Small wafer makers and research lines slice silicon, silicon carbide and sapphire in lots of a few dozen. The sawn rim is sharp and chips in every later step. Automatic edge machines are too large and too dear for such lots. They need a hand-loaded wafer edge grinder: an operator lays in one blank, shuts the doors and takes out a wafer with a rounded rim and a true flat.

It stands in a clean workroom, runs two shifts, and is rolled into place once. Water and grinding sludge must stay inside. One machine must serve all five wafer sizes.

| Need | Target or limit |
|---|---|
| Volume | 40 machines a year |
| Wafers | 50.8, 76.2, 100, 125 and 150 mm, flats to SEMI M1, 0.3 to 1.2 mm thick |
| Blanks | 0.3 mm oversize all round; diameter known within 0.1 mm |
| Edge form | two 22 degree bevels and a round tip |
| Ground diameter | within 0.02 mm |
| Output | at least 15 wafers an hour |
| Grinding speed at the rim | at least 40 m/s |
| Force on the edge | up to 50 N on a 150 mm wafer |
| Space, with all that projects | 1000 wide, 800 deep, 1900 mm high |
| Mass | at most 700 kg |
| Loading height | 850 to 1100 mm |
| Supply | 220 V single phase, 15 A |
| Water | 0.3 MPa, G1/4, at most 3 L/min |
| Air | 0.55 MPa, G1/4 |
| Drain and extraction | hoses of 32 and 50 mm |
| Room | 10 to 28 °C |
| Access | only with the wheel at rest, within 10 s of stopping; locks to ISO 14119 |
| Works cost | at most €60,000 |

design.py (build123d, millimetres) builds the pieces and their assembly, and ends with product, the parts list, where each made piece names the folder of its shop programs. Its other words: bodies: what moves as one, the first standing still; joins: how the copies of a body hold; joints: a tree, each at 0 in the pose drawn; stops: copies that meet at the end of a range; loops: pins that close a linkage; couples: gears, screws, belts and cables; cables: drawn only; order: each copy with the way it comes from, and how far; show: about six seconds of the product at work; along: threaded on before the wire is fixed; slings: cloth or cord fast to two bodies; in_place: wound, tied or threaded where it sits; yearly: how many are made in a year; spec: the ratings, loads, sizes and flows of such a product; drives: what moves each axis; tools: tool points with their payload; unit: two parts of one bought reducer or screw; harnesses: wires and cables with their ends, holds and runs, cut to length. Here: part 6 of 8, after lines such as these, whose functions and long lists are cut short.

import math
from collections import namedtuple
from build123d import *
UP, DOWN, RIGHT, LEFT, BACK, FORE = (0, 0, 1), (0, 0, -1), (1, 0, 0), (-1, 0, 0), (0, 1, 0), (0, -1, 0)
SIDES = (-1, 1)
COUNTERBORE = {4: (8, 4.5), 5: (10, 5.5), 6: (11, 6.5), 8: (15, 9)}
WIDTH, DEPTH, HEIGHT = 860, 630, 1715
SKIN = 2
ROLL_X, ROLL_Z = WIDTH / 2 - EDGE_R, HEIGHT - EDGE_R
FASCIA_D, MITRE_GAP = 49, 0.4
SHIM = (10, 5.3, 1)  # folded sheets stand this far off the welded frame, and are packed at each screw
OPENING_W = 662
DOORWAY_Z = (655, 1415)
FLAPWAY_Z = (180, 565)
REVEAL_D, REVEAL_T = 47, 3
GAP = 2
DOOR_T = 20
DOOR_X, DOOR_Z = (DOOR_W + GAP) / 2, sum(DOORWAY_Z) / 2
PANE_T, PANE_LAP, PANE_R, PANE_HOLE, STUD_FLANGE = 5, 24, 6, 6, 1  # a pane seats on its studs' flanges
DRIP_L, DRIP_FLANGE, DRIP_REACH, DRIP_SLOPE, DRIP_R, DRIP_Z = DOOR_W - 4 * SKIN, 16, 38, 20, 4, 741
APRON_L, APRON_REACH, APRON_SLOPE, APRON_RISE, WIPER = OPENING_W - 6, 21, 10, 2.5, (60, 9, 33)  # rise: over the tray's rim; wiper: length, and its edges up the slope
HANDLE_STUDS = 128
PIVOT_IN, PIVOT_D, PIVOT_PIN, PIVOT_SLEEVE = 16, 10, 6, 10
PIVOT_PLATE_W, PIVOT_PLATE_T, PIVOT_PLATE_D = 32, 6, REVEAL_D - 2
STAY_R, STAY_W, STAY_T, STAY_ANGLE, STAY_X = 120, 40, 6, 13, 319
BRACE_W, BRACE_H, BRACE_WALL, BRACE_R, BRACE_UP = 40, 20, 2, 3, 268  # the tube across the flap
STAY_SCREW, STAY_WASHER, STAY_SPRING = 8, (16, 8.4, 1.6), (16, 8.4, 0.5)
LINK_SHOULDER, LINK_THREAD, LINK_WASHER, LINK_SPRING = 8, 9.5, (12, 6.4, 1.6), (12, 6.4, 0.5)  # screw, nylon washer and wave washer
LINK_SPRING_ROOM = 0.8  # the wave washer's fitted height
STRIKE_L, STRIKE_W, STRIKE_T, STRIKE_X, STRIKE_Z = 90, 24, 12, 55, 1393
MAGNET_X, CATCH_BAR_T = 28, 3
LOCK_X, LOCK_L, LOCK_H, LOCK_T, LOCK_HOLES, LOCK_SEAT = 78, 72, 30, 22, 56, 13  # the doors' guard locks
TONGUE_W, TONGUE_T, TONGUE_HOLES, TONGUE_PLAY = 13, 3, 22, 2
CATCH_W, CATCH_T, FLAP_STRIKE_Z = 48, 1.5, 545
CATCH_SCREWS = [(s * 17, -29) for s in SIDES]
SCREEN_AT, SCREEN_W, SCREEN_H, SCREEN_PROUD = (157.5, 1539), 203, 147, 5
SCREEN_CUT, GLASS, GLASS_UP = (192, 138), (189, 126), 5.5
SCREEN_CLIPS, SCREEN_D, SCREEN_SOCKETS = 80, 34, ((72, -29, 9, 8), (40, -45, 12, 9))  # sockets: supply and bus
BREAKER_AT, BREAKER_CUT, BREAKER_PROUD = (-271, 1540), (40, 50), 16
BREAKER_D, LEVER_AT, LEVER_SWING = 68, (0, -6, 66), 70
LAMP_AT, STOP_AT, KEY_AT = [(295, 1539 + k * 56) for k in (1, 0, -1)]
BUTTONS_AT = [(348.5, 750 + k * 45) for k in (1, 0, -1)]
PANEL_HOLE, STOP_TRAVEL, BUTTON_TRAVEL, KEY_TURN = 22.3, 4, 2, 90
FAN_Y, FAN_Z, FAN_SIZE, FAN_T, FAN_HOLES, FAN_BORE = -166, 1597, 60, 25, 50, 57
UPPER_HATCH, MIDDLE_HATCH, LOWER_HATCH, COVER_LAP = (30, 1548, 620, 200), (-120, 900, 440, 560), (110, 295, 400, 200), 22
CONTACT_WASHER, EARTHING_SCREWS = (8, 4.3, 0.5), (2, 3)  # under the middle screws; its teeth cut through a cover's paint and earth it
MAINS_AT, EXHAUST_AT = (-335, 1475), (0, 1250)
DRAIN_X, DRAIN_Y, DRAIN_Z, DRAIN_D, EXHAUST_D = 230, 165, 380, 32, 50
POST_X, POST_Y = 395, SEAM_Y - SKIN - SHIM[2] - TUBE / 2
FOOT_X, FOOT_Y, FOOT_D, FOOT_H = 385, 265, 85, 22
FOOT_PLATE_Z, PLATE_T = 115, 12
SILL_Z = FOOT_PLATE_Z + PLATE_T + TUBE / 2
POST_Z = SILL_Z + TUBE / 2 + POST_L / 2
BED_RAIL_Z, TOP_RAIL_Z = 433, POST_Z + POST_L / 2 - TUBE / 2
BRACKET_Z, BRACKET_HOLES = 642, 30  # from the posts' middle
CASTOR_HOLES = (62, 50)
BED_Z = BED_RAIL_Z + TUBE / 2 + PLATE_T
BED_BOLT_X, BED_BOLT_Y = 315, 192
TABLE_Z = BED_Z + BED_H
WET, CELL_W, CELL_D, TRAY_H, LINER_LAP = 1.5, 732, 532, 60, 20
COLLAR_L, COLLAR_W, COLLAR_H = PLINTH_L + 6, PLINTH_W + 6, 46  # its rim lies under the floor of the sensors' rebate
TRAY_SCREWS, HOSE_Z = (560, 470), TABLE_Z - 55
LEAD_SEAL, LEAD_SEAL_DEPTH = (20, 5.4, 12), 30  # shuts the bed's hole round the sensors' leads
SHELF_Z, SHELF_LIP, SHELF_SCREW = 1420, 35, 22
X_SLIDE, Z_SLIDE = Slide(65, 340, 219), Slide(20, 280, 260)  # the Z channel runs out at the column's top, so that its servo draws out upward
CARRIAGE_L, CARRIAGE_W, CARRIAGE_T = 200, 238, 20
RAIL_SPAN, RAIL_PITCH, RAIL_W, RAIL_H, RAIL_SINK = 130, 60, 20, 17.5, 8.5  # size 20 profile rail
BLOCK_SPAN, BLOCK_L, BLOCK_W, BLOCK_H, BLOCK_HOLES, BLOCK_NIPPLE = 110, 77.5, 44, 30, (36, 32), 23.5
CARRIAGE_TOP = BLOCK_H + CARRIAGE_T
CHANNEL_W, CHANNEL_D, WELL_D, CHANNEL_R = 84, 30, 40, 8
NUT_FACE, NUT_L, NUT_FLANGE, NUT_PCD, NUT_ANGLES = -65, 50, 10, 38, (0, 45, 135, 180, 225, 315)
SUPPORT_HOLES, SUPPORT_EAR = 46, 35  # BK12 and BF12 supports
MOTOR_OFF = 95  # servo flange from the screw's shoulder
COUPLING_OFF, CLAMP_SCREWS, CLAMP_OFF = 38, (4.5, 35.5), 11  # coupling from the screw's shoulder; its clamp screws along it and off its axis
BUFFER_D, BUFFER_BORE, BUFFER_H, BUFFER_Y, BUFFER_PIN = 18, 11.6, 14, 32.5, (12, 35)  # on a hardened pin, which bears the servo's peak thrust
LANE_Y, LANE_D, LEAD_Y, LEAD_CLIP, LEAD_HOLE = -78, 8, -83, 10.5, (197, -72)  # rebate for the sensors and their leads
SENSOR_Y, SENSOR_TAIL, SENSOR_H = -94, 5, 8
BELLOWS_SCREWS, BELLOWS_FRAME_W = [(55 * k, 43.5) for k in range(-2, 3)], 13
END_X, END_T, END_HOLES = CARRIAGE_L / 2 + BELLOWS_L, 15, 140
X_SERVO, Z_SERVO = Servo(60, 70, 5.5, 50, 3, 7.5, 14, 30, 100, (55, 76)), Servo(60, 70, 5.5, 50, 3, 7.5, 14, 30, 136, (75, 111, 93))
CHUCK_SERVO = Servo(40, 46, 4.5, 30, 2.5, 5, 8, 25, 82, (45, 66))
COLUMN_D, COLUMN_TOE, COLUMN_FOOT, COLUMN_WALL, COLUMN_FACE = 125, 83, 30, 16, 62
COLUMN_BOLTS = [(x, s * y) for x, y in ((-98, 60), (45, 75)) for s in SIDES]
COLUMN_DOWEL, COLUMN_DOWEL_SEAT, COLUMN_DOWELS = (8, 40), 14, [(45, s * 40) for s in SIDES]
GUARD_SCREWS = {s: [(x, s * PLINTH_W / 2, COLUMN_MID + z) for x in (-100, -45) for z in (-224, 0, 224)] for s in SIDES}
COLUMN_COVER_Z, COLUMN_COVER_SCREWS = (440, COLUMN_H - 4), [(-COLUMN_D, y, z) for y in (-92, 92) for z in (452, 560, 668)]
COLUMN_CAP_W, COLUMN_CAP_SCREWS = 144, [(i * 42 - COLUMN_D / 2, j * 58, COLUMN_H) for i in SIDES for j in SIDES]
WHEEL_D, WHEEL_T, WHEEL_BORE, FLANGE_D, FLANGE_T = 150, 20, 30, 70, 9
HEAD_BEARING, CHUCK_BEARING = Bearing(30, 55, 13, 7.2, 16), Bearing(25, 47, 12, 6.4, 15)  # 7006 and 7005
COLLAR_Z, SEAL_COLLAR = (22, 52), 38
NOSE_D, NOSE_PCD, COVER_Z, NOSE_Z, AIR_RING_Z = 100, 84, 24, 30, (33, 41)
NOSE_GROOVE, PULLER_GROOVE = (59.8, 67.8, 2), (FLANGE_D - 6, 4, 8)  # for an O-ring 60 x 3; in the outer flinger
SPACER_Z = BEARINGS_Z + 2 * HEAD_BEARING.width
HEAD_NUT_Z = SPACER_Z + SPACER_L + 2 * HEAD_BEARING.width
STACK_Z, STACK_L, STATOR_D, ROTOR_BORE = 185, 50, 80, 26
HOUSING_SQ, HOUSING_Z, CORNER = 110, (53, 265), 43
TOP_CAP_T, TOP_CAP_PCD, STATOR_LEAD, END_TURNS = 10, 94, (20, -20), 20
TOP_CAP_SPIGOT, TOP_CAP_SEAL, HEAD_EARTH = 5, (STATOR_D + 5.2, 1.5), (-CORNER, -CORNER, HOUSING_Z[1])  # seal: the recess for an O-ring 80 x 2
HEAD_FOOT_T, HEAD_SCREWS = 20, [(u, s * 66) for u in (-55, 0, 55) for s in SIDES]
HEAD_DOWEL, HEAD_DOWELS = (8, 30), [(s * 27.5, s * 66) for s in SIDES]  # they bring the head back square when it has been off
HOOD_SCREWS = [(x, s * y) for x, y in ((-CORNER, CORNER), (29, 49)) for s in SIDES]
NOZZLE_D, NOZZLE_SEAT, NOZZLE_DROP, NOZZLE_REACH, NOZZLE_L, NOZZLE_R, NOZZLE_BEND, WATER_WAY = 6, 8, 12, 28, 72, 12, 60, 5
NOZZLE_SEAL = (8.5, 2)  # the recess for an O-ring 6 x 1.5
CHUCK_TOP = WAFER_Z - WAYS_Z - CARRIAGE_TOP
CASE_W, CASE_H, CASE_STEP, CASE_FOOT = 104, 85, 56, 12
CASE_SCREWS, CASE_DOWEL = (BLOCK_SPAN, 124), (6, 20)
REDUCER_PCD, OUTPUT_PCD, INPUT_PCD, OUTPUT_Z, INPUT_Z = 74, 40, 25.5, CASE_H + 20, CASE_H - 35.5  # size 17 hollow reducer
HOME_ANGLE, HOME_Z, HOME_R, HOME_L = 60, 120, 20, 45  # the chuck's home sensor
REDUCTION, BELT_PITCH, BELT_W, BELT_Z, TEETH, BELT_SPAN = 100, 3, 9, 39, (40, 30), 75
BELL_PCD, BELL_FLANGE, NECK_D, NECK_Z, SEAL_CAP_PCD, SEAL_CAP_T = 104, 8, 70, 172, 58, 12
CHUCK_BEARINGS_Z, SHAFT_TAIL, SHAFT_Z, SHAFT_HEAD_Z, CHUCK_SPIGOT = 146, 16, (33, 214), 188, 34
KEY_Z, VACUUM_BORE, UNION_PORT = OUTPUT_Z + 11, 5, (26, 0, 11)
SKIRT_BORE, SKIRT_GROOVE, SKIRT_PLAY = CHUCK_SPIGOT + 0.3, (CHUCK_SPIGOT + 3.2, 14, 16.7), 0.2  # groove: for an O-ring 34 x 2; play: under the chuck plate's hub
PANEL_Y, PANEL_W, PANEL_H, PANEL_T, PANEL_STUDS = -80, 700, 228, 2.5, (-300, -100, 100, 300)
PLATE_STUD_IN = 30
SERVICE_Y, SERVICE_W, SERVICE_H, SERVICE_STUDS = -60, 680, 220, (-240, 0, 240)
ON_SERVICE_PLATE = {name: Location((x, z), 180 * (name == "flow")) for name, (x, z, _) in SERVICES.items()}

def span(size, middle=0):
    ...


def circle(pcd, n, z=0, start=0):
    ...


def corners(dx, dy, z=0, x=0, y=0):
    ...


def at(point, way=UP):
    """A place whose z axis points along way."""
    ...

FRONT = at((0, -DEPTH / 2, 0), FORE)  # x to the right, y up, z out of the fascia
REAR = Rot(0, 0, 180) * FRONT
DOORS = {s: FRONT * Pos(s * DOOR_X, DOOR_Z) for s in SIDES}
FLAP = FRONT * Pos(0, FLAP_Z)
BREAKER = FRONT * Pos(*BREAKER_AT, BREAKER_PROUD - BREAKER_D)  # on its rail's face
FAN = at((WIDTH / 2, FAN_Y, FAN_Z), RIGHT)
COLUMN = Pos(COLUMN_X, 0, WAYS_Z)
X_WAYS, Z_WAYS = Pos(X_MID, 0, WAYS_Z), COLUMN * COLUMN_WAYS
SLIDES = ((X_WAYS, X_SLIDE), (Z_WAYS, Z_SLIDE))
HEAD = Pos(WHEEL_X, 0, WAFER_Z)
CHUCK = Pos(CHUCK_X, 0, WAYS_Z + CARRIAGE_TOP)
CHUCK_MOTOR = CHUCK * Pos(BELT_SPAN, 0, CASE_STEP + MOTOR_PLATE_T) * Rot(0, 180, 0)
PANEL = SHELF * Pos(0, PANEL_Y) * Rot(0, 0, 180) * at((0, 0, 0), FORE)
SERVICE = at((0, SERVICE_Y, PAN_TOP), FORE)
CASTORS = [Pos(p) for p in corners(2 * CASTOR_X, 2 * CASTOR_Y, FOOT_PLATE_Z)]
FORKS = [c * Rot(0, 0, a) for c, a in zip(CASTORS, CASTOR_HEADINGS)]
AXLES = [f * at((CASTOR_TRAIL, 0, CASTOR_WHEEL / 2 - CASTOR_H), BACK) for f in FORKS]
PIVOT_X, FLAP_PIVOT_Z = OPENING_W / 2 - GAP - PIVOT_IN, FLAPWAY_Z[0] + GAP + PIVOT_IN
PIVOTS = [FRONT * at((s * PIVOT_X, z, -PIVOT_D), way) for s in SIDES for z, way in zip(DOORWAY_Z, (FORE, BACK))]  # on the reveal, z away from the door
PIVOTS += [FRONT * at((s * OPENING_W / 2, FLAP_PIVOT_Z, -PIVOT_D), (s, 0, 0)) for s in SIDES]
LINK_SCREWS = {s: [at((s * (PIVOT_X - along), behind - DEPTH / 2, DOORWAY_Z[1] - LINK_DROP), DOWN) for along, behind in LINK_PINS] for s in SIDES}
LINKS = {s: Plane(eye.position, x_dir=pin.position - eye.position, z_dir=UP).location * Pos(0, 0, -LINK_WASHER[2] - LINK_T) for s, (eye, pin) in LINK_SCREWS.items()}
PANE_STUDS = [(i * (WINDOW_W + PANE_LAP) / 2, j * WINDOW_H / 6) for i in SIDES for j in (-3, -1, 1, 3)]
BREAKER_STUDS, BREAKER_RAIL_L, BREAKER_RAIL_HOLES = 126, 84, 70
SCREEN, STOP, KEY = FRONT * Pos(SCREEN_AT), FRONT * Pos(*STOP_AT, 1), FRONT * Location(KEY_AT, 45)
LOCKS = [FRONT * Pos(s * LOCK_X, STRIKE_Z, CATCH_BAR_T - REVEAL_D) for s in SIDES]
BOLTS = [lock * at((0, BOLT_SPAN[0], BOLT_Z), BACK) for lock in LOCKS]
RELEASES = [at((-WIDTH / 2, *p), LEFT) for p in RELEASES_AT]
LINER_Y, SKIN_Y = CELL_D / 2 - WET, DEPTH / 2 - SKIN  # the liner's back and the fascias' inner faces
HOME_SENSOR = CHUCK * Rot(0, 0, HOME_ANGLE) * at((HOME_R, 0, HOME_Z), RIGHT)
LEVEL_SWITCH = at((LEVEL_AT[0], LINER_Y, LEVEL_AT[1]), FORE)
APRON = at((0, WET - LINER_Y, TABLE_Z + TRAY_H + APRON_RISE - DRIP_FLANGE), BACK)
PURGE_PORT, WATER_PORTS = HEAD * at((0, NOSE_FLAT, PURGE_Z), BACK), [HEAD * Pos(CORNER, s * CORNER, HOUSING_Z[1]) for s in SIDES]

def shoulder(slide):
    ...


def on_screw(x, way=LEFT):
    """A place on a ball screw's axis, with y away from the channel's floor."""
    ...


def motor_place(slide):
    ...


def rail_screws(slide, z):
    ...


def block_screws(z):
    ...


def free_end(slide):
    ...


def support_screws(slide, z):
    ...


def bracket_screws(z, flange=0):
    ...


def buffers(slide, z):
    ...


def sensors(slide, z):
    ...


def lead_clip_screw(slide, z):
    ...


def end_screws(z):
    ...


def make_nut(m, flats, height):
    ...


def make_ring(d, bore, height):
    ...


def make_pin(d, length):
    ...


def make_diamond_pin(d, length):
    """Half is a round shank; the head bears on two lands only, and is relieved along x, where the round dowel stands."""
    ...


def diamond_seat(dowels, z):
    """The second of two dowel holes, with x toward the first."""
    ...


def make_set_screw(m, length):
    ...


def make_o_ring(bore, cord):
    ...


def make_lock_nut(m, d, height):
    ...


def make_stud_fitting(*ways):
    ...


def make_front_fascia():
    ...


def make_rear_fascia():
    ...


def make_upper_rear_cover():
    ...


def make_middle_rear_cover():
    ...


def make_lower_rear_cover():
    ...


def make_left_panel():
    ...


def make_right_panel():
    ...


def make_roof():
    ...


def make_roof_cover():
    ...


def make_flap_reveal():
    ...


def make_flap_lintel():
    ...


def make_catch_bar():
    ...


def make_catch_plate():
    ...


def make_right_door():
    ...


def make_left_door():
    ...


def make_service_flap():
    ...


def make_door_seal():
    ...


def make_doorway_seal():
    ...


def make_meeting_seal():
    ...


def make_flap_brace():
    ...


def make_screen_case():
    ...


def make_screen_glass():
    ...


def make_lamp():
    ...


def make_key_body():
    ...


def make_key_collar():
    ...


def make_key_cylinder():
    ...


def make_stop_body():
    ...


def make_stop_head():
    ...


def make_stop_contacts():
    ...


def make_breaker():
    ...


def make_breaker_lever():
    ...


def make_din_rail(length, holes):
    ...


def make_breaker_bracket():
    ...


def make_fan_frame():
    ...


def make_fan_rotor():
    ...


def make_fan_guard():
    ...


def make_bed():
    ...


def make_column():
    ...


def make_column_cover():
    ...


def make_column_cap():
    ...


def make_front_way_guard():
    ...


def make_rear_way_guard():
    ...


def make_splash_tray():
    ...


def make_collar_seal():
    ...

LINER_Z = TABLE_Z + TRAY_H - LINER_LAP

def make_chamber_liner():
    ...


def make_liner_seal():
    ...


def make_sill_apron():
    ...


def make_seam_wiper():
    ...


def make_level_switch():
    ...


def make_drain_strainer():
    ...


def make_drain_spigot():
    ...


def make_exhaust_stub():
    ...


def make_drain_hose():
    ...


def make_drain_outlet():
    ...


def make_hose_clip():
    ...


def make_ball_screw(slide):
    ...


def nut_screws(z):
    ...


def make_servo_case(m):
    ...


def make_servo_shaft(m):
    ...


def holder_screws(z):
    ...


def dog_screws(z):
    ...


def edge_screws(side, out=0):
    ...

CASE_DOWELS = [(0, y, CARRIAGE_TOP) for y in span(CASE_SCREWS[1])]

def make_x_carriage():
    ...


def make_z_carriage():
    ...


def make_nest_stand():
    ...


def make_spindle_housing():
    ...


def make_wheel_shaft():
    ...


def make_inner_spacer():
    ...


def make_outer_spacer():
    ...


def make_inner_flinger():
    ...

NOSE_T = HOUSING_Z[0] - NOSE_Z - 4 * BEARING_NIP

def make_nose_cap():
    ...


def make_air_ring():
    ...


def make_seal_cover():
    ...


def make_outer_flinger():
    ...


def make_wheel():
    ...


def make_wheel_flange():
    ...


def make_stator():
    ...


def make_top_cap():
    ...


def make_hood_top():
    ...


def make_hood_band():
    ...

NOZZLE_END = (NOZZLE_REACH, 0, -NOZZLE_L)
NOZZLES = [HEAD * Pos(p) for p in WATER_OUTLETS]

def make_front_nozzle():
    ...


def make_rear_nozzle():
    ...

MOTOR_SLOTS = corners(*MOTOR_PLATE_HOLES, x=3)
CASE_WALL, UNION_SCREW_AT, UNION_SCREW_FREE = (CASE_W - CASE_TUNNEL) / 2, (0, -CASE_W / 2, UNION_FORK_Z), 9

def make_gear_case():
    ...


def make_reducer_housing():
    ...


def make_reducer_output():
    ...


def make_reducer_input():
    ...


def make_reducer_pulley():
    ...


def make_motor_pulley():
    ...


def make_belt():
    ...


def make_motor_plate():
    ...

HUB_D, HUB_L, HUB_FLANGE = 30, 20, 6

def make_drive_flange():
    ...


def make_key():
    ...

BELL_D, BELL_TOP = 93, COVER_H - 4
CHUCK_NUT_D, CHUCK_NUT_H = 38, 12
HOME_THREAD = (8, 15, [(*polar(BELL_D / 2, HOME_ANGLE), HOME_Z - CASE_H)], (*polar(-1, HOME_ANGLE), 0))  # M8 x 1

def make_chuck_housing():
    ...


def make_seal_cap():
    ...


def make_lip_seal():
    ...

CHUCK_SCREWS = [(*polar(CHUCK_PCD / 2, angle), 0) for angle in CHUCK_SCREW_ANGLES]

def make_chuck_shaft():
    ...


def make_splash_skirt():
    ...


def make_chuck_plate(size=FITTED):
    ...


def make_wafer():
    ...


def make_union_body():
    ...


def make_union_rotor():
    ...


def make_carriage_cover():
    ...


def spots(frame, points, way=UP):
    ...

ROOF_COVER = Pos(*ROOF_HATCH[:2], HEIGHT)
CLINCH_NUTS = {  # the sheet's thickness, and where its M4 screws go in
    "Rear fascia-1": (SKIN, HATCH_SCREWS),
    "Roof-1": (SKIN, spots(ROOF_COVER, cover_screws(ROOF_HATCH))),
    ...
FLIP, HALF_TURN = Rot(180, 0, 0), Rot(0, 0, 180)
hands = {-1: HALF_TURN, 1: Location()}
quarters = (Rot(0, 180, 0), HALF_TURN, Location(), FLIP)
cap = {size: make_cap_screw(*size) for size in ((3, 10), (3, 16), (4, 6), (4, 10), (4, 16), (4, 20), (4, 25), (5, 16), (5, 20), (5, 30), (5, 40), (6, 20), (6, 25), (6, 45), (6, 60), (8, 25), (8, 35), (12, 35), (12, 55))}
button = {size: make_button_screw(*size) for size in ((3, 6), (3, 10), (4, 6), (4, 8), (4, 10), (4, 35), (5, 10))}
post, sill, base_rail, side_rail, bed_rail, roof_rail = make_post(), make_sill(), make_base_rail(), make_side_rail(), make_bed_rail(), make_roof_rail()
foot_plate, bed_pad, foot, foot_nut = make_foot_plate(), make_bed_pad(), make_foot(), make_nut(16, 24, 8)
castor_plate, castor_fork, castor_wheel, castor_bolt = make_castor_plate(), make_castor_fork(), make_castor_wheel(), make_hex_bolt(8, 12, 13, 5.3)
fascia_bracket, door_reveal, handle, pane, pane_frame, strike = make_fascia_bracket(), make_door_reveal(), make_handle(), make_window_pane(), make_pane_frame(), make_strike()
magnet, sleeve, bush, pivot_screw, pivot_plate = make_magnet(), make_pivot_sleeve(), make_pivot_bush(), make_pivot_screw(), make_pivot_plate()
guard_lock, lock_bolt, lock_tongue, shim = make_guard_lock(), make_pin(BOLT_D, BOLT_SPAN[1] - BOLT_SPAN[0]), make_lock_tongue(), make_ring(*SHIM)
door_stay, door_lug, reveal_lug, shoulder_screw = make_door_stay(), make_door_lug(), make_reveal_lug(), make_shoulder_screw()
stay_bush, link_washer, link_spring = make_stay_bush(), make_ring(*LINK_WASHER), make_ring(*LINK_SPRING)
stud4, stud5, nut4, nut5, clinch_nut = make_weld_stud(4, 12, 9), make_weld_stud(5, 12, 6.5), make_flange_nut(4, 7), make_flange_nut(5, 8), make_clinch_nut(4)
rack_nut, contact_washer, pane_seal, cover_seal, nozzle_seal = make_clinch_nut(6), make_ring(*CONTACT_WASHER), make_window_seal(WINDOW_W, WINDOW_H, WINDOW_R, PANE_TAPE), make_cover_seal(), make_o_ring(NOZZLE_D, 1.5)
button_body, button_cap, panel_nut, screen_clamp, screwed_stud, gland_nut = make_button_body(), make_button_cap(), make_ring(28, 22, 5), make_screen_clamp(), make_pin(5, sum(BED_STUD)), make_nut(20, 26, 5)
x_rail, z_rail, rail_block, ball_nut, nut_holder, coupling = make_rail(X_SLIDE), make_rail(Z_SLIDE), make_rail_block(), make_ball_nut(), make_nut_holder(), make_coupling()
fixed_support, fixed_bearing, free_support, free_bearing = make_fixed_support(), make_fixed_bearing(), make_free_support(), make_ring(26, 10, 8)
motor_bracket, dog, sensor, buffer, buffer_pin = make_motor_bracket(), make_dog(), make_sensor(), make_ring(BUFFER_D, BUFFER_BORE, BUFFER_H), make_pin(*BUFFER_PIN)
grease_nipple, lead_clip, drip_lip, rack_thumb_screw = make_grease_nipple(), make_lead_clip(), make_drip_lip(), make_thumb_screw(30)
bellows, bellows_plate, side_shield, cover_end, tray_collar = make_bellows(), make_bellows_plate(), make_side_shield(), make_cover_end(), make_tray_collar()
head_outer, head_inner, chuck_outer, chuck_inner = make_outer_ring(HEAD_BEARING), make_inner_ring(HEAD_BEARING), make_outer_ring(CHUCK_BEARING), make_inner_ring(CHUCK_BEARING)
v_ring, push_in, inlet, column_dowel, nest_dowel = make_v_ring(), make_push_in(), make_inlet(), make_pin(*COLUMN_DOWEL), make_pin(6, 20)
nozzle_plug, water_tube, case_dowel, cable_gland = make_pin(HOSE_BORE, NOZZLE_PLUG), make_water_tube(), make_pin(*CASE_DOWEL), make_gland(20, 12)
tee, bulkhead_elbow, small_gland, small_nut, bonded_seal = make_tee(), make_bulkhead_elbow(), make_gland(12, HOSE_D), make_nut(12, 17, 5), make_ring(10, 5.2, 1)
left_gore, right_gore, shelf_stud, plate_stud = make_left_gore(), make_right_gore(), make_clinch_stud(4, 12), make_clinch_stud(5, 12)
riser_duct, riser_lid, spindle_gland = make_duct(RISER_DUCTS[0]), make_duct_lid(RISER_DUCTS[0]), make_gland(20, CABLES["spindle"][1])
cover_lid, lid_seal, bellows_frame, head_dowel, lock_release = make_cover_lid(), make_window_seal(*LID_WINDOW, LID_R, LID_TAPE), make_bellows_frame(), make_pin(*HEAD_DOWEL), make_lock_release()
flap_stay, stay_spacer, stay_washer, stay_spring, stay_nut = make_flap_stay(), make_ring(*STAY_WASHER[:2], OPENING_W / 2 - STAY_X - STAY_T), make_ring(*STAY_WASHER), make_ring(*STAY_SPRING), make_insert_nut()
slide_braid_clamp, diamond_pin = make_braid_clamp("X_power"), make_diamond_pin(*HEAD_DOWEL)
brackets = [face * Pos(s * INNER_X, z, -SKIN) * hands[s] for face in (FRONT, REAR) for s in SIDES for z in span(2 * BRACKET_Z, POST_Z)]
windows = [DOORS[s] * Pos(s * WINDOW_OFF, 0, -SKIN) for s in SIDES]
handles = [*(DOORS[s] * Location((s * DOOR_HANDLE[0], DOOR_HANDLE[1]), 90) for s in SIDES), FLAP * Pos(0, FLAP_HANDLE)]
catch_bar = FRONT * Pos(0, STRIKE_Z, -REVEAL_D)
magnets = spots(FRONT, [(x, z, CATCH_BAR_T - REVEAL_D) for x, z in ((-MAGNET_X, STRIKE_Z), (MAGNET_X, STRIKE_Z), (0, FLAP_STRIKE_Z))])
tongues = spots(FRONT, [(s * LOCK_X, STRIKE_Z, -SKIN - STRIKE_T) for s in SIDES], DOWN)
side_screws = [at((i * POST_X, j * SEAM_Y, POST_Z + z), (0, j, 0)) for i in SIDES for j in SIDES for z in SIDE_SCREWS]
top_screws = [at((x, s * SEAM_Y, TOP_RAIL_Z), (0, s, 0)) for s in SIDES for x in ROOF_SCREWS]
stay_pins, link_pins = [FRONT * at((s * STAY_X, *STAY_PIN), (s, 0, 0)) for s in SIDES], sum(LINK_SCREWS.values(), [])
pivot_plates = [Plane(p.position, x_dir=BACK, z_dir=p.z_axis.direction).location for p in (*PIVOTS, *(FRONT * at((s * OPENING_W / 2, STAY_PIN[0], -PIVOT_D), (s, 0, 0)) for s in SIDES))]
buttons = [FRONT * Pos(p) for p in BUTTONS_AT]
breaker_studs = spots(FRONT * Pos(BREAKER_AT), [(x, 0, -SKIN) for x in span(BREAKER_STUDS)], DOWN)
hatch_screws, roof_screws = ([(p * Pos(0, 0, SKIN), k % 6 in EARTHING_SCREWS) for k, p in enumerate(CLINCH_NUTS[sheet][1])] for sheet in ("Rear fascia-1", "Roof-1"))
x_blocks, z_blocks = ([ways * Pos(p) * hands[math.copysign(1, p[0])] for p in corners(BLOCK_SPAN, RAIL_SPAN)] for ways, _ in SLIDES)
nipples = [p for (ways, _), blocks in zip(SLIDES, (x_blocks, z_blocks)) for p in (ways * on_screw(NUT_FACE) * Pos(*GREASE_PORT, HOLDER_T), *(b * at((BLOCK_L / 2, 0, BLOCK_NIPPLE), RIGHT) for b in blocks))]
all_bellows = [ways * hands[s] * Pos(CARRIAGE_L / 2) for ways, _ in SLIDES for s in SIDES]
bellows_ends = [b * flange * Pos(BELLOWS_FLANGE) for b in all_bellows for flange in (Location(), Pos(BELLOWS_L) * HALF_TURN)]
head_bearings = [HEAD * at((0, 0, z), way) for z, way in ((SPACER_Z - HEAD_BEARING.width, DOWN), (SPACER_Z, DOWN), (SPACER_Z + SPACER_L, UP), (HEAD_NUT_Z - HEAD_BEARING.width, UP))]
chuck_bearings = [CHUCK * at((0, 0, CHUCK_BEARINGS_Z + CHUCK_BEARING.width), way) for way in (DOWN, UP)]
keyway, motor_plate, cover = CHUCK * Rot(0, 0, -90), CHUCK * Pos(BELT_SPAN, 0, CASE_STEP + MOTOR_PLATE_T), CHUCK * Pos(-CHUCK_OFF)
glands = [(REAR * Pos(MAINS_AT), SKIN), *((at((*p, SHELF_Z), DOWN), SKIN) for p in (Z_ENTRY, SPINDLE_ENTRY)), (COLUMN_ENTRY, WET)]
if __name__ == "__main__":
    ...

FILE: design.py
    plate_studs = [p for frame, studs in ((PANEL, PANEL_STUDS), (SERVICE, SERVICE_STUDS)) for p in spots(frame, [(x, 0, -PLATE_STUD_IN) for x in studs], BACK)]
    service = {name: SERVICE * p for name, p in ON_SERVICE_PLATE.items()}

    assembly = Compound(children=[
        *[Pos(p) * q * post for p, q in zip(corners(2 * POST_X, 2 * POST_Y, POST_Z), quarters)],  # Post
        *[at((0, s * FOOT_Y, SILL_Z), RIGHT) * sill for s in SIDES],  # Sill
        *[at((s * POST_X, 0, SILL_Z), FORE) * base_rail for s in SIDES],  # Base rail
        *[at((s * POST_X, 0, z), FORE) * side_rail for z in (BED_RAIL_Z, TOP_RAIL_Z) for s in SIDES],  # Side rail
        *[at((0, s * POST_Y, BED_RAIL_Z), RIGHT) * bed_rail for s in SIDES],  # Bed rail
        *[hands[s] * at((0, POST_Y, TOP_RAIL_Z), RIGHT) * roof_rail for s in SIDES],  # Roof rail
        *[Pos(p) * q * FLIP * foot_plate for p, q in zip(corners(2 * FOOT_X, 2 * FOOT_Y, FOOT_PLATE_Z + PLATE_T / 2), quarters)],  # Foot plate
        *[Pos(i * BED_BOLT_X, j * BED_BOLT_Y, BED_Z - PLATE_T) * hands[j] * bed_pad for i in SIDES for j in SIDES],  # Bed pad
        *[Pos(p) * foot for p in corners(2 * FOOT_X, 2 * FOOT_Y)],  # Levelling foot
        *[at(p, DOWN) * foot_nut for p in corners(2 * FOOT_X, 2 * FOOT_Y, FOOT_PLATE_Z)],  # Foot lock nut
        *[c * castor_plate for c in CASTORS],  # Castor plate
        *[f * castor_fork for f in FORKS],  # Castor fork
        *[a * castor_wheel for a in AXLES],  # Castor wheel
        *[p * castor_bolt for c in CASTORS for p in spots(c, corners(*CASTOR_HOLES, -3.5), DOWN)],  # Castor bolt
        FRONT * make_front_fascia(),  # Front fascia-1
        REAR * make_rear_fascia(),  # Rear fascia-1
        *[face * Pos(MITRE_GAP - ROLL_X, ROLL_Z) * left_gore for face in (FRONT, REAR)],  # Left gore
        *[face * Pos(ROLL_X - MITRE_GAP, ROLL_Z) * right_gore for face in (FRONT, REAR)],  # Right gore
        HALF_TURN * Pos(WIDTH / 2) * make_left_panel(),  # Left panel-1
        Pos(WIDTH / 2) * make_right_panel(),  # Right panel-1
        Pos(0, 0, HEIGHT) * make_roof(),  # Roof-1
        *[p * button[5, 10] for p in side_screws],  # Side panel screw
        *[p * button[5, 10] for p in top_screws],  # Roof screw
        *[p * Pos(0, 0, -SKIN - SHIM[2]) * shim for p in side_screws + top_screws],  # Panel shim
        *[b * fascia_bracket for b in brackets],  # Fascia bracket
        *[b * at((-SKIN, y, POST_Y + SKIN - DEPTH / 2), LEFT) * button[5, 10] for b in brackets for y in span(BRACKET_HOLES)],  # Fascia screw
        REAR * Pos(UPPER_HATCH[:2]) * make_upper_rear_cover(),  # Upper rear cover-1
        REAR * Pos(MIDDLE_HATCH[:2]) * make_middle_rear_cover(),  # Middle rear cover-1
        REAR * Pos(LOWER_HATCH[:2]) * make_lower_rear_cover(),  # Lower rear cover-1
        ROOF_COVER * make_roof_cover(),  # Roof cover-1
        *[p * at((0, 0, -t), DOWN) * clinch_nut for t, places in CLINCH_NUTS.values() for p in places],  # Clinch nut
        *[p * contact_washer for p, earths in hatch_screws + roof_screws if earths],  # Contact washer
        *[p * Pos(0, 0, earths * CONTACT_WASHER[2]) * button[4, 8] for p, earths in hatch_screws],  # Rear cover screw
        *[p * Pos(0, 0, earths * CONTACT_WASHER[2]) * button[4, 8] for p, earths in roof_screws],  # Roof cover screw
        *[FRONT * Pos(0, z) * hands[-s] * door_reveal for s, z in zip(SIDES, DOORWAY_Z)],  # Door reveal
        FRONT * Pos(0, FLAPWAY_Z[0]) * make_flap_reveal(),  # Flap reveal-1
        FRONT * Pos(0, FLAPWAY_Z[1]) * make_flap_lintel(),  # Flap lintel-1
        *[FRONT * Pos(0, z) * hands[-s] * make_door_seal() for s, z in zip(SIDES, DOORWAY_Z)],  # Door seal
        FRONT * make_doorway_seal(),  # Doorway seal-1
        DOORS[-1] * make_left_door(),  # Left door-1
        DOORS[1] * make_right_door(),  # Right door-1
        Pos(-GAP / 2, SKIN + (DOOR_T - DEPTH) / 2, DOOR_Z) * make_meeting_seal(),  # Meeting seal-1
        *[eye * door_lug for eye, _ in LINK_SCREWS.values()],  # Door lug
        *[pin * reveal_lug for _, pin in LINK_SCREWS.values()],  # Reveal lug
        *[p * door_stay for p in LINKS.values()],  # Door stay
        *[p * link_washer for p in link_pins],  # Door stay washer
        *[p * stay_bush for p in link_pins],  # Door stay bush
        *[p * Pos(0, 0, LINK_SHOULDER - LINK_SPRING_ROOM) * link_spring for p in link_pins],  # Door stay wave washer
        *[p * shoulder_screw for p in link_pins],  # Door stay screw
        FLAP * make_service_flap(),  # Service flap-1
        *[w * pane_seal for w in windows],  # Pane seal
        *[w * Pos(0, 0, -STUD_FLANGE) * pane for w in windows],  # Window pane
        *[w * Pos(0, 0, -STUD_FLANGE - PANE_T) * pane_frame for w in windows],  # Pane frame
        *[FRONT * Pos(s * DOOR_X, DRIP_Z, -SKIN) * drip_lip for s in SIDES],  # Drip lip
        *[w * at((*p, 0), DOWN) * stud4 for w in windows for p in PANE_STUDS],  # Pane stud
        *[w * at((*p, -STUD_FLANGE - PANE_T - WET), DOWN) * nut4 for w in windows for p in PANE_STUDS],  # Pane nut
        *[h * handle for h in handles],  # Flush handle
        *[h * at((x, 0, -SKIN), DOWN) * nut4 for h in handles for x in span(HANDLE_STUDS)],  # Handle nut
        *[FRONT * Pos(x, z, -SKIN) * hands[s] * strike for s, x, z in ((-1, -STRIKE_X, STRIKE_Z), (1, STRIKE_X, STRIKE_Z), (1, 0, FLAP_STRIKE_Z))],  # Strike
        catch_bar * make_catch_bar(),  # Catch bar-1
        FRONT * Pos(0, FLAPWAY_Z[1]) * make_catch_plate(),  # Catch plate-1
        *[FRONT * at((x, FLAPWAY_Z[1] - CATCH_T, z), FORE) * button[4, 6] for x, z in CATCH_SCREWS],  # Catch plate screw
        *[m * magnet for m in magnets],  # Magnetic catch
        *[m * at((0, 0, -t), DOWN) * button[4, 8] for m, t in zip(magnets, (CATCH_BAR_T, CATCH_BAR_T, CATCH_T))],  # Catch screw
        *[p * guard_lock for p in LOCKS],  # Guard lock
        *[p * lock_bolt for p in BOLTS],  # Guard lock bolt
        *[p * lock_tongue for p in tongues],  # Lock tongue
        *[p * Pos(x, 0, LOCK_SEAT) * cap[4, 20] for p in LOCKS for x in span(LOCK_HOLES)],  # Guard lock screw
        *[p * Pos(x, 0, TONGUE_T) * button[4, 10] for p in tongues for x in span(TONGUE_HOLES)],  # Tongue screw
        *[p * lock_release for p in RELEASES],  # Lock release
        *[p * at((0, 0, -SKIN), DOWN) * panel_nut for p in RELEASES],  # Release nut
        *[p * Pos(0, 0, -GAP - SKIN - PIVOT_SLEEVE) * sleeve for p in PIVOTS],  # Pivot sleeve
        *[p * Pos(0, 0, -GAP) * bush for p in PIVOTS],  # Pivot bush
        *[p * Pos(0, 0, REVEAL_T) * pivot_plate for p in pivot_plates],  # Pivot plate
        *[p * pivot_screw for p in PIVOTS],  # Pivot screw
        *[Plane((x, PIVOT_D - DEPTH / 2, FLAP_PIVOT_Z), x_dir=UP, z_dir=LEFT).location * flap_stay for x in (-STAY_X, STAY_X + STAY_T)],  # Flap stay
        Plane((0, BRACE_H / 2 - SKIN_Y, FLAP_PIVOT_Z + BRACE_UP), x_dir=UP, z_dir=RIGHT).location * make_flap_brace(),  # Flap brace-1
        *[p * Pos(0, 0, STAY_T) * stay_spacer for p in stay_pins],  # Stay spacer
        *[p * FLIP * stay_washer for p in stay_pins],  # Friction washer
        *[p * FLIP * Pos(0, 0, STAY_WASHER[2]) * stay_spring for p in stay_pins],  # Wave washer
        *[p * FLIP * Pos(0, 0, STAY_WASHER[2] + STAY_SPRING[2]) * cap[STAY_SCREW, 35] for p in stay_pins],  # Stay screw
        *[p * Pos(0, 0, OPENING_W / 2 + REVEAL_T + PIVOT_PLATE_T - STAY_X) * stay_nut for p in stay_pins],  # Stay nut
        SCREEN * make_screen_case(),  # Touch panel-1
        SCREEN * Pos(0, GLASS_UP, SCREEN_PROUD - 1.5) * make_screen_glass(),  # Touch screen-1
        *[SCREEN * hands[s] * Pos((SCREEN_CUT[0] - 1) / 2, y, -SKIN) * screen_clamp for s in SIDES for y in span(SCREEN_CLIPS)],  # Touch panel clamp
        FRONT * Pos(LAMP_AT) * make_lamp(),  # Power lamp-1
        FRONT * Pos(STOP_AT) * make_ring(60, PANEL_HOLE, 1),  # Stop disc-1
        STOP * make_stop_body(),  # Emergency stop body-1
        STOP * make_stop_head(),  # Emergency stop head-1
        STOP * make_stop_contacts(),  # Emergency stop contacts-1
        KEY * make_key_body(),  # Key switch body-1
        KEY * make_key_collar(),  # Key switch collar-1
        KEY * make_key_cylinder(),  # Key switch cylinder-1
        *[b * button_body for b in buttons],  # Button body
        buttons[0] * button_cap,  # Start button-1
        buttons[1] * button_cap,  # Stop button-1
        buttons[2] * button_cap,  # Vacuum button-1
        *[FRONT * at((*p, -SKIN), DOWN) * panel_nut for p in (LAMP_AT, STOP_AT, KEY_AT, *BUTTONS_AT)],  # Panel nut
        BREAKER * make_breaker(),  # Main breaker-1
        BREAKER * Pos(LEVER_AT) * Rot(LEVER_SWING / 2, 0, 0) * make_breaker_lever(),  # Breaker lever-1
        BREAKER * make_din_rail(BREAKER_RAIL_L, BREAKER_RAIL_HOLES),  # Breaker rail-1
        FRONT * Pos(*BREAKER_AT, -SKIN - STUD_FLANGE) * make_breaker_bracket(),  # Breaker bracket-1
        *[p * stud4 for p in breaker_studs],  # Breaker stud
        *[p * Pos(0, 0, STUD_FLANGE + SKIN) * nut4 for p in breaker_studs],  # Breaker nut
        FAN * Pos(0, 0, -SKIN) * make_fan_frame(),  # Fan frame-1
        FAN * Pos(0, 0, -SKIN) * make_fan_rotor(),  # Fan rotor-1

        FAN * make_fan_guard(),  # Fan guard-1
        *[p * button[4, 35] for p in spots(FAN, corners(FAN_HOLES, FAN_HOLES, 1.6))],  # Fan screw
        *[p * nut4 for p in spots(FAN, corners(FAN_HOLES, FAN_HOLES, -SKIN - FAN_T), DOWN)],  # Fan nut
        Pos(0, 0, BED_Z) * make_bed(),  # Bed-1
        *[at(p, DOWN) * cap[12, 35] for p in corners(2 * BED_BOLT_X, 2 * BED_BOLT_Y, BED_Z - PLATE_T)],  # Bed bolt
        COLUMN * make_column(),  # Column-1
        *[COLUMN * Pos(*p, COLUMN_FOOT) * cap[12, 55] for p in COLUMN_BOLTS],  # Column bolt
        COLUMN * Pos(*COLUMN_DOWELS[0], -COLUMN_DOWEL_SEAT) * column_dowel,  # Column dowel-1
        COLUMN * diamond_seat(COLUMN_DOWELS, 0) * diamond_pin,  # Column diamond pin-1
        COLUMN * make_column_cover(),  # Column cover-1
        *[p * Pos(0, 0, WET) * button[4, 8] for p in spots(COLUMN, COLUMN_COVER_SCREWS, LEFT)],  # Column cover screw
        COLUMN * make_column_cap(),  # Column cap-1
        *[p * Pos(0, 0, WET) * button[4, 8] for p in spots(COLUMN, COLUMN_CAP_SCREWS)],  # Column cap screw
        COLUMN * make_front_way_guard(),  # Front way guard-1
        COLUMN * make_rear_way_guard(),  # Rear way guard-1
        *[p * Pos(0, 0, WET) * button[4, 8] for s in SIDES for p in spots(COLUMN, GUARD_SCREWS[s], (0, s, 0))],  # Way guard screw
        Pos(0, 0, TABLE_Z) * make_splash_tray(),  # Splash tray-1
        *[Pos(0, 0, TABLE_Z + WET) * hands[-s] * tray_collar for s in SIDES],  # Tray collar
        Pos(0, 0, TABLE_Z + WET + COLLAR_H) * make_collar_seal(),  # Collar seal-1
        X_WAYS * Pos(*LEAD_HOLE, -LANE_D - LEAD_SEAL_DEPTH) * make_ring(*LEAD_SEAL),  # Lead grommet-1
        APRON * make_sill_apron(),  # Sill apron-1
        APRON * Pos(0, -DRIP_FLANGE) * Rot(-APRON_SLOPE, 0, 0) * make_seam_wiper(),  # Seam wiper-1
        LEVEL_SWITCH * make_level_switch(),  # Level switch-1
        LEVEL_SWITCH * at((0, 0, -WET), DOWN) * small_nut,  # Level switch nut-1
        Pos(DRAIN_X, DRAIN_Y, TABLE_Z + WET) * make_drain_strainer(),  # Drain strainer-1
        *[Pos(p) * bonded_seal for p in corners(*TRAY_SCREWS, TABLE_Z + WET)],  # Tray seal
        *[Pos(p) * button[5, 10] for p in corners(*TRAY_SCREWS, TABLE_Z + WET + 1)],  # Tray screw
        Pos(0, 0, SHELF_Z) * make_liner_seal(),  # Liner seal-1
        Pos(0, 0, LINER_Z) * make_chamber_liner(),  # Chamber liner-1
        at((EXHAUST_AT[0], CELL_D / 2 - WET, EXHAUST_AT[1]), BACK) * make_exhaust_stub(),  # Exhaust stub-1
        at((DRAIN_X, DRAIN_Y, TABLE_Z), DOWN) * make_drain_spigot(),  # Drain spigot-1
        Pos(DRAIN_X, DRAIN_Y, HOSE_Z) * make_drain_hose(),  # Drain hose-1
        *[at(p, way) * make_hose_clip() for p, way in (((DRAIN_X, DRAIN_Y, HOSE_Z - 6), DOWN), ((DRAIN_X, DEPTH / 2 - 26, DRAIN_Z), FORE))],  # Hose clip
        REAR * Pos(-DRAIN_X, DRAIN_Z) * make_drain_outlet(),  # Drain outlet-1
        REAR * at((-DRAIN_X, DRAIN_Z, -SKIN), DOWN) * make_nut(33, 41, 8),  # Drain nut-1
        *[Pos(0, s * RAIL_SPAN / 2) * X_WAYS * x_rail for s in SIDES],  # X rail
        *[Z_WAYS * Pos(0, s * RAIL_SPAN / 2) * z_rail for s in SIDES],  # Z rail
        *[p * rail_block for p in x_blocks],  # X rail block
        *[p * rail_block for p in z_blocks],  # Z rail block
        *[p * grease_nipple for p in nipples],  # Grease nipple
        *[p * cap[5, 20] for ways, slide in SLIDES for p in spots(ways, rail_screws(slide, RAIL_H - RAIL_SINK))],  # Rail screw
        X_WAYS * on_screw(shoulder(X_SLIDE)) * make_ball_screw(X_SLIDE),  # X ball screw-1
        Z_WAYS * on_screw(shoulder(Z_SLIDE)) * make_ball_screw(Z_SLIDE),  # Z ball screw-1
        X_WAYS * on_screw(NUT_FACE) * ball_nut,  # X ball nut-1
        Z_WAYS * on_screw(NUT_FACE) * ball_nut,  # Z ball nut-1
        *[ways * on_screw(NUT_FACE) * nut_holder for ways, _ in SLIDES],  # Nut holder
        *[p * cap[5, 20] for ways, _ in SLIDES for p in spots(ways * on_screw(NUT_FACE), nut_screws(-NUT_FLANGE), DOWN)],  # Nut flange screw
        *[ways * on_screw(shoulder(slide)) * fixed_support for ways, slide in SLIDES],  # Fixed support
        *[ways * on_screw(shoulder(slide)) * fixed_bearing for ways, slide in SLIDES],  # Fixed support bearing
        *[ways * on_screw(free_end(slide)) * free_support for ways, slide in SLIDES],  # Free support
        *[ways * on_screw(free_end(slide) + 4) * free_bearing for ways, slide in SLIDES],  # Free support bearing
        *[p * cap[6, 45] for ways, slide in SLIDES for p in spots(ways, support_screws(slide, SUPPORT_EAR - CHANNEL_D))],  # Support screw
        *[ways * on_screw(shoulder(slide) + COUPLING_OFF, RIGHT) * coupling for ways, slide in SLIDES],  # Coupling
        *[ways * Pos(shoulder(slide) + MOTOR_OFF) * motor_bracket for ways, slide in SLIDES],  # Motor bracket
        *[p * cap[6, 20] for ways, slide in SLIDES for p in spots(ways, bracket_screws(-CHANNEL_D, shoulder(slide) + MOTOR_OFF))],  # Motor bracket screw
        X_WAYS * motor_place(X_SLIDE) * make_servo_case(X_SERVO),  # X servo-1
        Z_WAYS * motor_place(Z_SLIDE) * make_servo_case(Z_SERVO),  # Z servo-1
        X_WAYS * motor_place(X_SLIDE) * make_servo_shaft(X_SERVO),  # X servo shaft-1
        Z_WAYS * motor_place(Z_SLIDE) * make_servo_shaft(Z_SERVO),  # Z servo shaft-1
        *[p * cap[5, 16] for ways, slide in SLIDES for p in spots(ways * motor_place(slide), circle(X_SERVO.pcd, 4, -X_SERVO.flange, 45), DOWN)],  # Servo screw
        *[p * buffer for ways, slide in SLIDES for p in spots(ways, buffers(slide, -CHANNEL_D))],  # Buffer
        *[p * buffer_pin for ways, slide in SLIDES for p in spots(ways, buffers(slide, BUFFER_H - CHANNEL_D), DOWN)],  # Buffer pin
        *[p * sensor for ways, slide in SLIDES for p in spots(ways, sensors(slide, 0))],  # Position sensor
        *[p * button[3, 10] for ways, slide in SLIDES for p in spots(ways, sensors(slide, 5))],  # Sensor screw
        *[ways * Pos(lead_clip_screw(slide, 0)) * lead_clip for ways, slide in SLIDES],  # Lead clip
        *[ways * Pos(lead_clip_screw(slide, 2.4)) * button[4, 8] for ways, slide in SLIDES],  # Lead clip screw
        X_WAYS * make_x_carriage(),  # X carriage-1
        Z_WAYS * make_z_carriage(),  # Z carriage-1
        *[p * cap[5, 20] for ways, _ in SLIDES for p in spots(ways, block_screws(CARRIAGE_TOP - COUNTERBORE[5][1]))],  # Carriage screw
        *[p * cap[8, 25] for ways, _ in SLIDES for p in spots(ways, holder_screws(CARRIAGE_TOP - COUNTERBORE[8][1]))],  # Holder screw
        *[ways * Pos(0, SENSOR_Y, BLOCK_H) * dog for ways, _ in SLIDES],  # Sensor dog
        *[p * cap[4, 25] for ways, _ in SLIDES for p in spots(ways, dog_screws(CARRIAGE_TOP - COUNTERBORE[4][1]))],  # Dog screw
        *[ways * hands[s] * Pos(END_X) * bellows_plate for ways, s in ((X_WAYS, -1), (Z_WAYS, -1), (Z_WAYS, 1))],  # Bellows plate
        X_WAYS * Pos(END_X) * make_nest_stand(),  # Nest stand-1
        *[p * cap[6, 60] for ways, _ in SLIDES for p in spots(ways, end_screws(CARRIAGE_TOP))],  # End plate screw
        *[b * bellows for b in all_bellows],  # Way bellows
        *[b * bellows_frame for b in bellows_ends],  # Bellows frame
        *[b * at((SKIN, *p), RIGHT) * button[4, 10] for b in bellows_ends for p in BELLOWS_SCREWS],  # Bellows screw
        *[ways * at((0, s * (CARRIAGE_W + WET) / 2, 0), FORE) * side_shield for ways in (Z_WAYS, X_WAYS) for s in SIDES],  # Side shield
        *[p * button[4, 8] for ways, sheets in ((X_WAYS, 2), (Z_WAYS, 1)) for s in SIDES for p in spots(ways, edge_screws(s, sheets * WET), (0, s, 0))],  # Shield screw
        HEAD * make_spindle_housing(),  # Spindle housing-1
        *[Z_WAYS * Pos(*p, CARRIAGE_TOP + HEAD_FOOT_T) * cap[8, 35] for p in HEAD_SCREWS],  # Spindle housing screw
        Z_WAYS * Pos(*HEAD_DOWELS[0], CARRIAGE_TOP - HEAD_DOWEL[1] / 2) * head_dowel,  # Head dowel-1
        Z_WAYS * diamond_seat(HEAD_DOWELS, CARRIAGE_TOP) * diamond_pin,  # Head diamond pin-1
        HEAD * make_wheel_shaft(),  # Wheel shaft-1
        *[b * head_outer for b in head_bearings],  # Spindle bearing outer ring
        *[b * head_inner for b in head_bearings],  # Spindle bearing inner ring
        HEAD * Pos(0, 0, SPACER_Z) * make_inner_spacer(),  # Inner spacer-1
        HEAD * Pos(0, 0, SPACER_Z) * make_outer_spacer(),  # Outer spacer-1
        HEAD * Pos(0, 0, HEAD_NUT_Z) * make_lock_nut(HEAD_BEARING.bore, 45, 12),  # Spindle lock nut-1
        HEAD * Pos(0, 0, COLLAR_Z[1]) * make_inner_flinger(),  # Inner flinger-1
        HEAD * Pos(0, 0, NOSE_Z) * make_nose_cap(),  # Nose cap-1
        HEAD * Pos(0, 0, (NOSE_Z + NOSE_T - NOSE_GROOVE[2] + HOUSING_Z[0]) / 2) * make_o_ring(60, 3),  # Nose O ring-1
        HEAD * Pos(0, 0, AIR_RING_Z[0]) * make_air_ring(),  # Air ring-1
        *[HEAD * at((0, 0, z), way) * v_ring for z, way in zip(AIR_RING_Z, (DOWN, UP))],  # V ring
        HEAD * Pos(0, 0, COVER_Z) * make_seal_cover(),  # Seal cover-1
        *[p * cap[5, 40] for p in spots(HEAD, circle(NOSE_PCD, 6, COVER_Z), DOWN)],  # Nose screw
        HEAD * Pos(0, 0, WHEEL_T / 2) * make_outer_flinger(),  # Outer flinger-1
        HEAD * make_wheel(),  # Diamond wheel-1
        HEAD * Pos(0, 0, -WHEEL_T / 2) * make_wheel_flange(),  # Wheel flange-1
        HEAD * at((0, 0, -WHEEL_T / 2 - FLANGE_T), DOWN) * make_lock_nut(20, 32, 10),  # Wheel nut-1
        HEAD * Pos(0, 0, STACK_Z) * make_stator(),  # Spindle motor stator-1
        HEAD * Pos(0, 0, STACK_Z) * make_ring(47.4, ROTOR_BORE, STACK_L),  # Spindle motor rotor-1
        HEAD * Pos(0, 0, HOUSING_Z[1] - TOP_CAP_SEAL[1] / 2) * make_o_ring(STATOR_D, 2),  # Top cap O ring-1
        HEAD * Pos(0, 0, HOUSING_Z[1]) * make_top_cap(),  # Top cap-1
        *[p * cap[5, 20] for p in spots(HEAD, circle(TOP_CAP_PCD, 4, HOUSING_Z[1] + TOP_CAP_T))],  # Top cap screw
        *[p * spindle_gland for p in (HEAD * Pos(*STATOR_LEAD, HOUSING_Z[1] + TOP_CAP_T), glands[2][0])],  # Spindle gland
        WATER_PORTS[0] * make_stud_fitting(BACK),  # Water elbow-1
        WATER_PORTS[1] * make_stud_fitting(BACK, FORE),  # Water tee-1
        PURGE_PORT * push_in,  # Purge fitting-1
        HEAD * Pos(0, 0, HOUSING_Z[0]) * make_hood_top(),  # Hood top-1
        HEAD * make_hood_band(),  # Hood band-1
        *[HEAD * at((*p, HOUSING_Z[0] - WET), DOWN) * button[5, 10] for p in HOOD_SCREWS],  # Hood screw
        NOZZLES[0] * make_front_nozzle(),  # Front nozzle-1
        NOZZLES[1] * make_rear_nozzle(),  # Rear nozzle-1
        *[p * Pos(NOZZLE_END) * nozzle_plug for p in NOZZLES],  # Nozzle plug
        *[p * Pos(0, 0, NOZZLE_SEAT + 0.5) * water_tube for p in NOZZLES],  # Water tube
        *[p * Pos(0, 0, NOZZLE_SEAL[1] / 2) * nozzle_seal for p in NOZZLES],  # Nozzle O ring
        CHUCK * make_gear_case(),  # Gear case-1
        *[p * cap[6, 25] for p in spots(cover, corners(*CASE_SCREWS, CASE_FOOT))],  # Gear case screw
        X_WAYS * Pos(CASE_DOWELS[0]) * Pos(0, 0, -CASE_DOWEL[1] / 2) * case_dowel,  # Gear case dowel-1
        X_WAYS * diamond_seat(CASE_DOWELS, CARRIAGE_TOP) * make_diamond_pin(*CASE_DOWEL),  # Gear case diamond pin-1
        CHUCK * Pos(0, 0, CASE_H) * make_reducer_housing(),  # Reducer housing-1
        CHUCK * Pos(0, 0, CASE_H) * make_reducer_output(),  # Reducer output-1
        CHUCK * Pos(0, 0, CASE_H) * make_reducer_input(),  # Reducer input-1
        *[p * cap[3, 16] for p in spots(CHUCK, circle(REDUCER_PCD, 12, CASE_H + 7))],  # Reducer screw
        CHUCK * Pos(0, 0, INPUT_Z) * make_reducer_pulley(),  # Reducer pulley-1
        *[p * cap[3, 16] for p in spots(CHUCK, circle(INPUT_PCD, 6, INPUT_Z - 12), DOWN)],  # Pulley screw
        CHUCK * Pos(BELT_SPAN, 0, BELT_Z) * make_motor_pulley(),  # Motor pulley-1
        CHUCK * at((BELT_SPAN + CHUCK_SERVO.shaft / 2 + 6, 0, BELT_Z + BELT_W + 4.5), RIGHT) * make_set_screw(3, 6),  # Pulley set screw-1
        CHUCK * Pos(0, 0, BELT_Z) * make_belt(),  # Timing belt-1
        motor_plate * make_motor_plate(),  # Motor plate-1
        *[p * cap[5, 16] for p in spots(motor_plate, MOTOR_SLOTS)],  # Motor plate screw
        CHUCK_MOTOR * make_servo_case(CHUCK_SERVO),  # Chuck servo-1
        CHUCK_MOTOR * make_servo_shaft(CHUCK_SERVO),  # Chuck servo shaft-1
        *[p * cap[4, 10] for p in spots(motor_plate, circle(CHUCK_SERVO.pcd, 4, CHUCK_SERVO.flange, 45))],  # Chuck servo screw
        keyway * Pos(0, 0, OUTPUT_Z) * make_drive_flange(),  # Drive flange-1
        *[p * cap[3, 10] for p in spots(CHUCK, circle(OUTPUT_PCD, 12, OUTPUT_Z + 6))],  # Drive flange screw
        keyway * Pos(SHAFT_TAIL / 2 - 3, 0, KEY_Z) * make_key(),  # Parallel key-1
        keyway * at((SHAFT_TAIL / 2 + 7, 0, KEY_Z + 2), RIGHT) * make_set_screw(4, 5),  # Key set screw-1
        HOME_SENSOR * Pos(0, 0, HUB_D / 2 - HOME_R) * cap[4, 6],  # Index screw-1
        HOME_SENSOR * make_pin(HOME_THREAD[0], HOME_L),  # Chuck home sensor-1
        HOME_SENSOR * Pos(0, 0, BELL_D / 2 - HOME_R) * make_nut(HOME_THREAD[0], 13, 4),  # Home sensor nut-1
        CHUCK * Pos(0, 0, CASE_H) * make_chuck_housing(),  # Chuck housing-1
        *[p * cap[5, 20] for p in spots(CHUCK, circle(BELL_PCD, 4, CASE_H + BELL_FLANGE, 45))],  # Chuck housing screw
        *[b * chuck_outer for b in chuck_bearings],  # Chuck bearing outer ring
        *[b * chuck_inner for b in chuck_bearings],  # Chuck bearing inner ring
        CHUCK * at((0, 0, CHUCK_BEARINGS_Z), DOWN) * make_lock_nut(CHUCK_BEARING.bore, CHUCK_NUT_D, CHUCK_NUT_H),  # Chuck lock nut-1
        CHUCK * Pos(0, 0, NECK_Z) * make_seal_cap(),  # Seal cap-1
        *[p * cap[4, 16] for p in spots(CHUCK, circle(SEAL_CAP_PCD, 4, NECK_Z + SEAL_CAP_T - COUNTERBORE[4][1], 45))],  # Seal cap screw
        CHUCK * Pos(0, 0, NECK_Z + SEAL_CAP_T - 7) * make_lip_seal(),  # Lip seal-1
        CHUCK * make_chuck_shaft(),  # Chuck shaft-1
        CHUCK * Pos(0, 0, SHAFT_HEAD_Z) * make_splash_skirt(),  # Splash skirt-1
        CHUCK * Pos(0, 0, SHAFT_HEAD_Z + sum(SKIRT_GROOVE[1:]) / 2) * make_o_ring(CHUCK_SPIGOT, 2),  # Skirt O ring-1
        CHUCK * Pos(0, 0, SHAFT_Z[1] - 0.75) * make_o_ring(25, 2),  # Chuck O ring-1
        CHUCK * Pos(0, 0, CHUCK_TOP) * make_chuck_plate(),  # Chuck plate-1
        *[p * cap[4, 20] for p in spots(CHUCK * Pos(0, 0, CHUCK_TOP - COUNTERBORE[4][1]), CHUCK_SCREWS)],  # Chuck plate screw
        CHUCK * Pos(0, 0, CHUCK_TOP) * make_wafer(),  # Wafer-1
        CHUCK * make_union_body(),  # Rotary union body-1
        CHUCK * make_union_rotor(),  # Rotary union rotor-1
        CHUCK * at(UNION_SCREW_AT, FORE) * cap[5, 30],  # Union screw-1
        cover * make_carriage_cover(),  # Carriage cover-1
        *[cover * Pos(x) * cover_end for x in span(CARRIAGE_L - WET)],  # Cover end
        *[cover * hands[s] * Pos(CARRIAGE_L / 2 - WET) * cover_seal for s in SIDES],  # Cover end seal
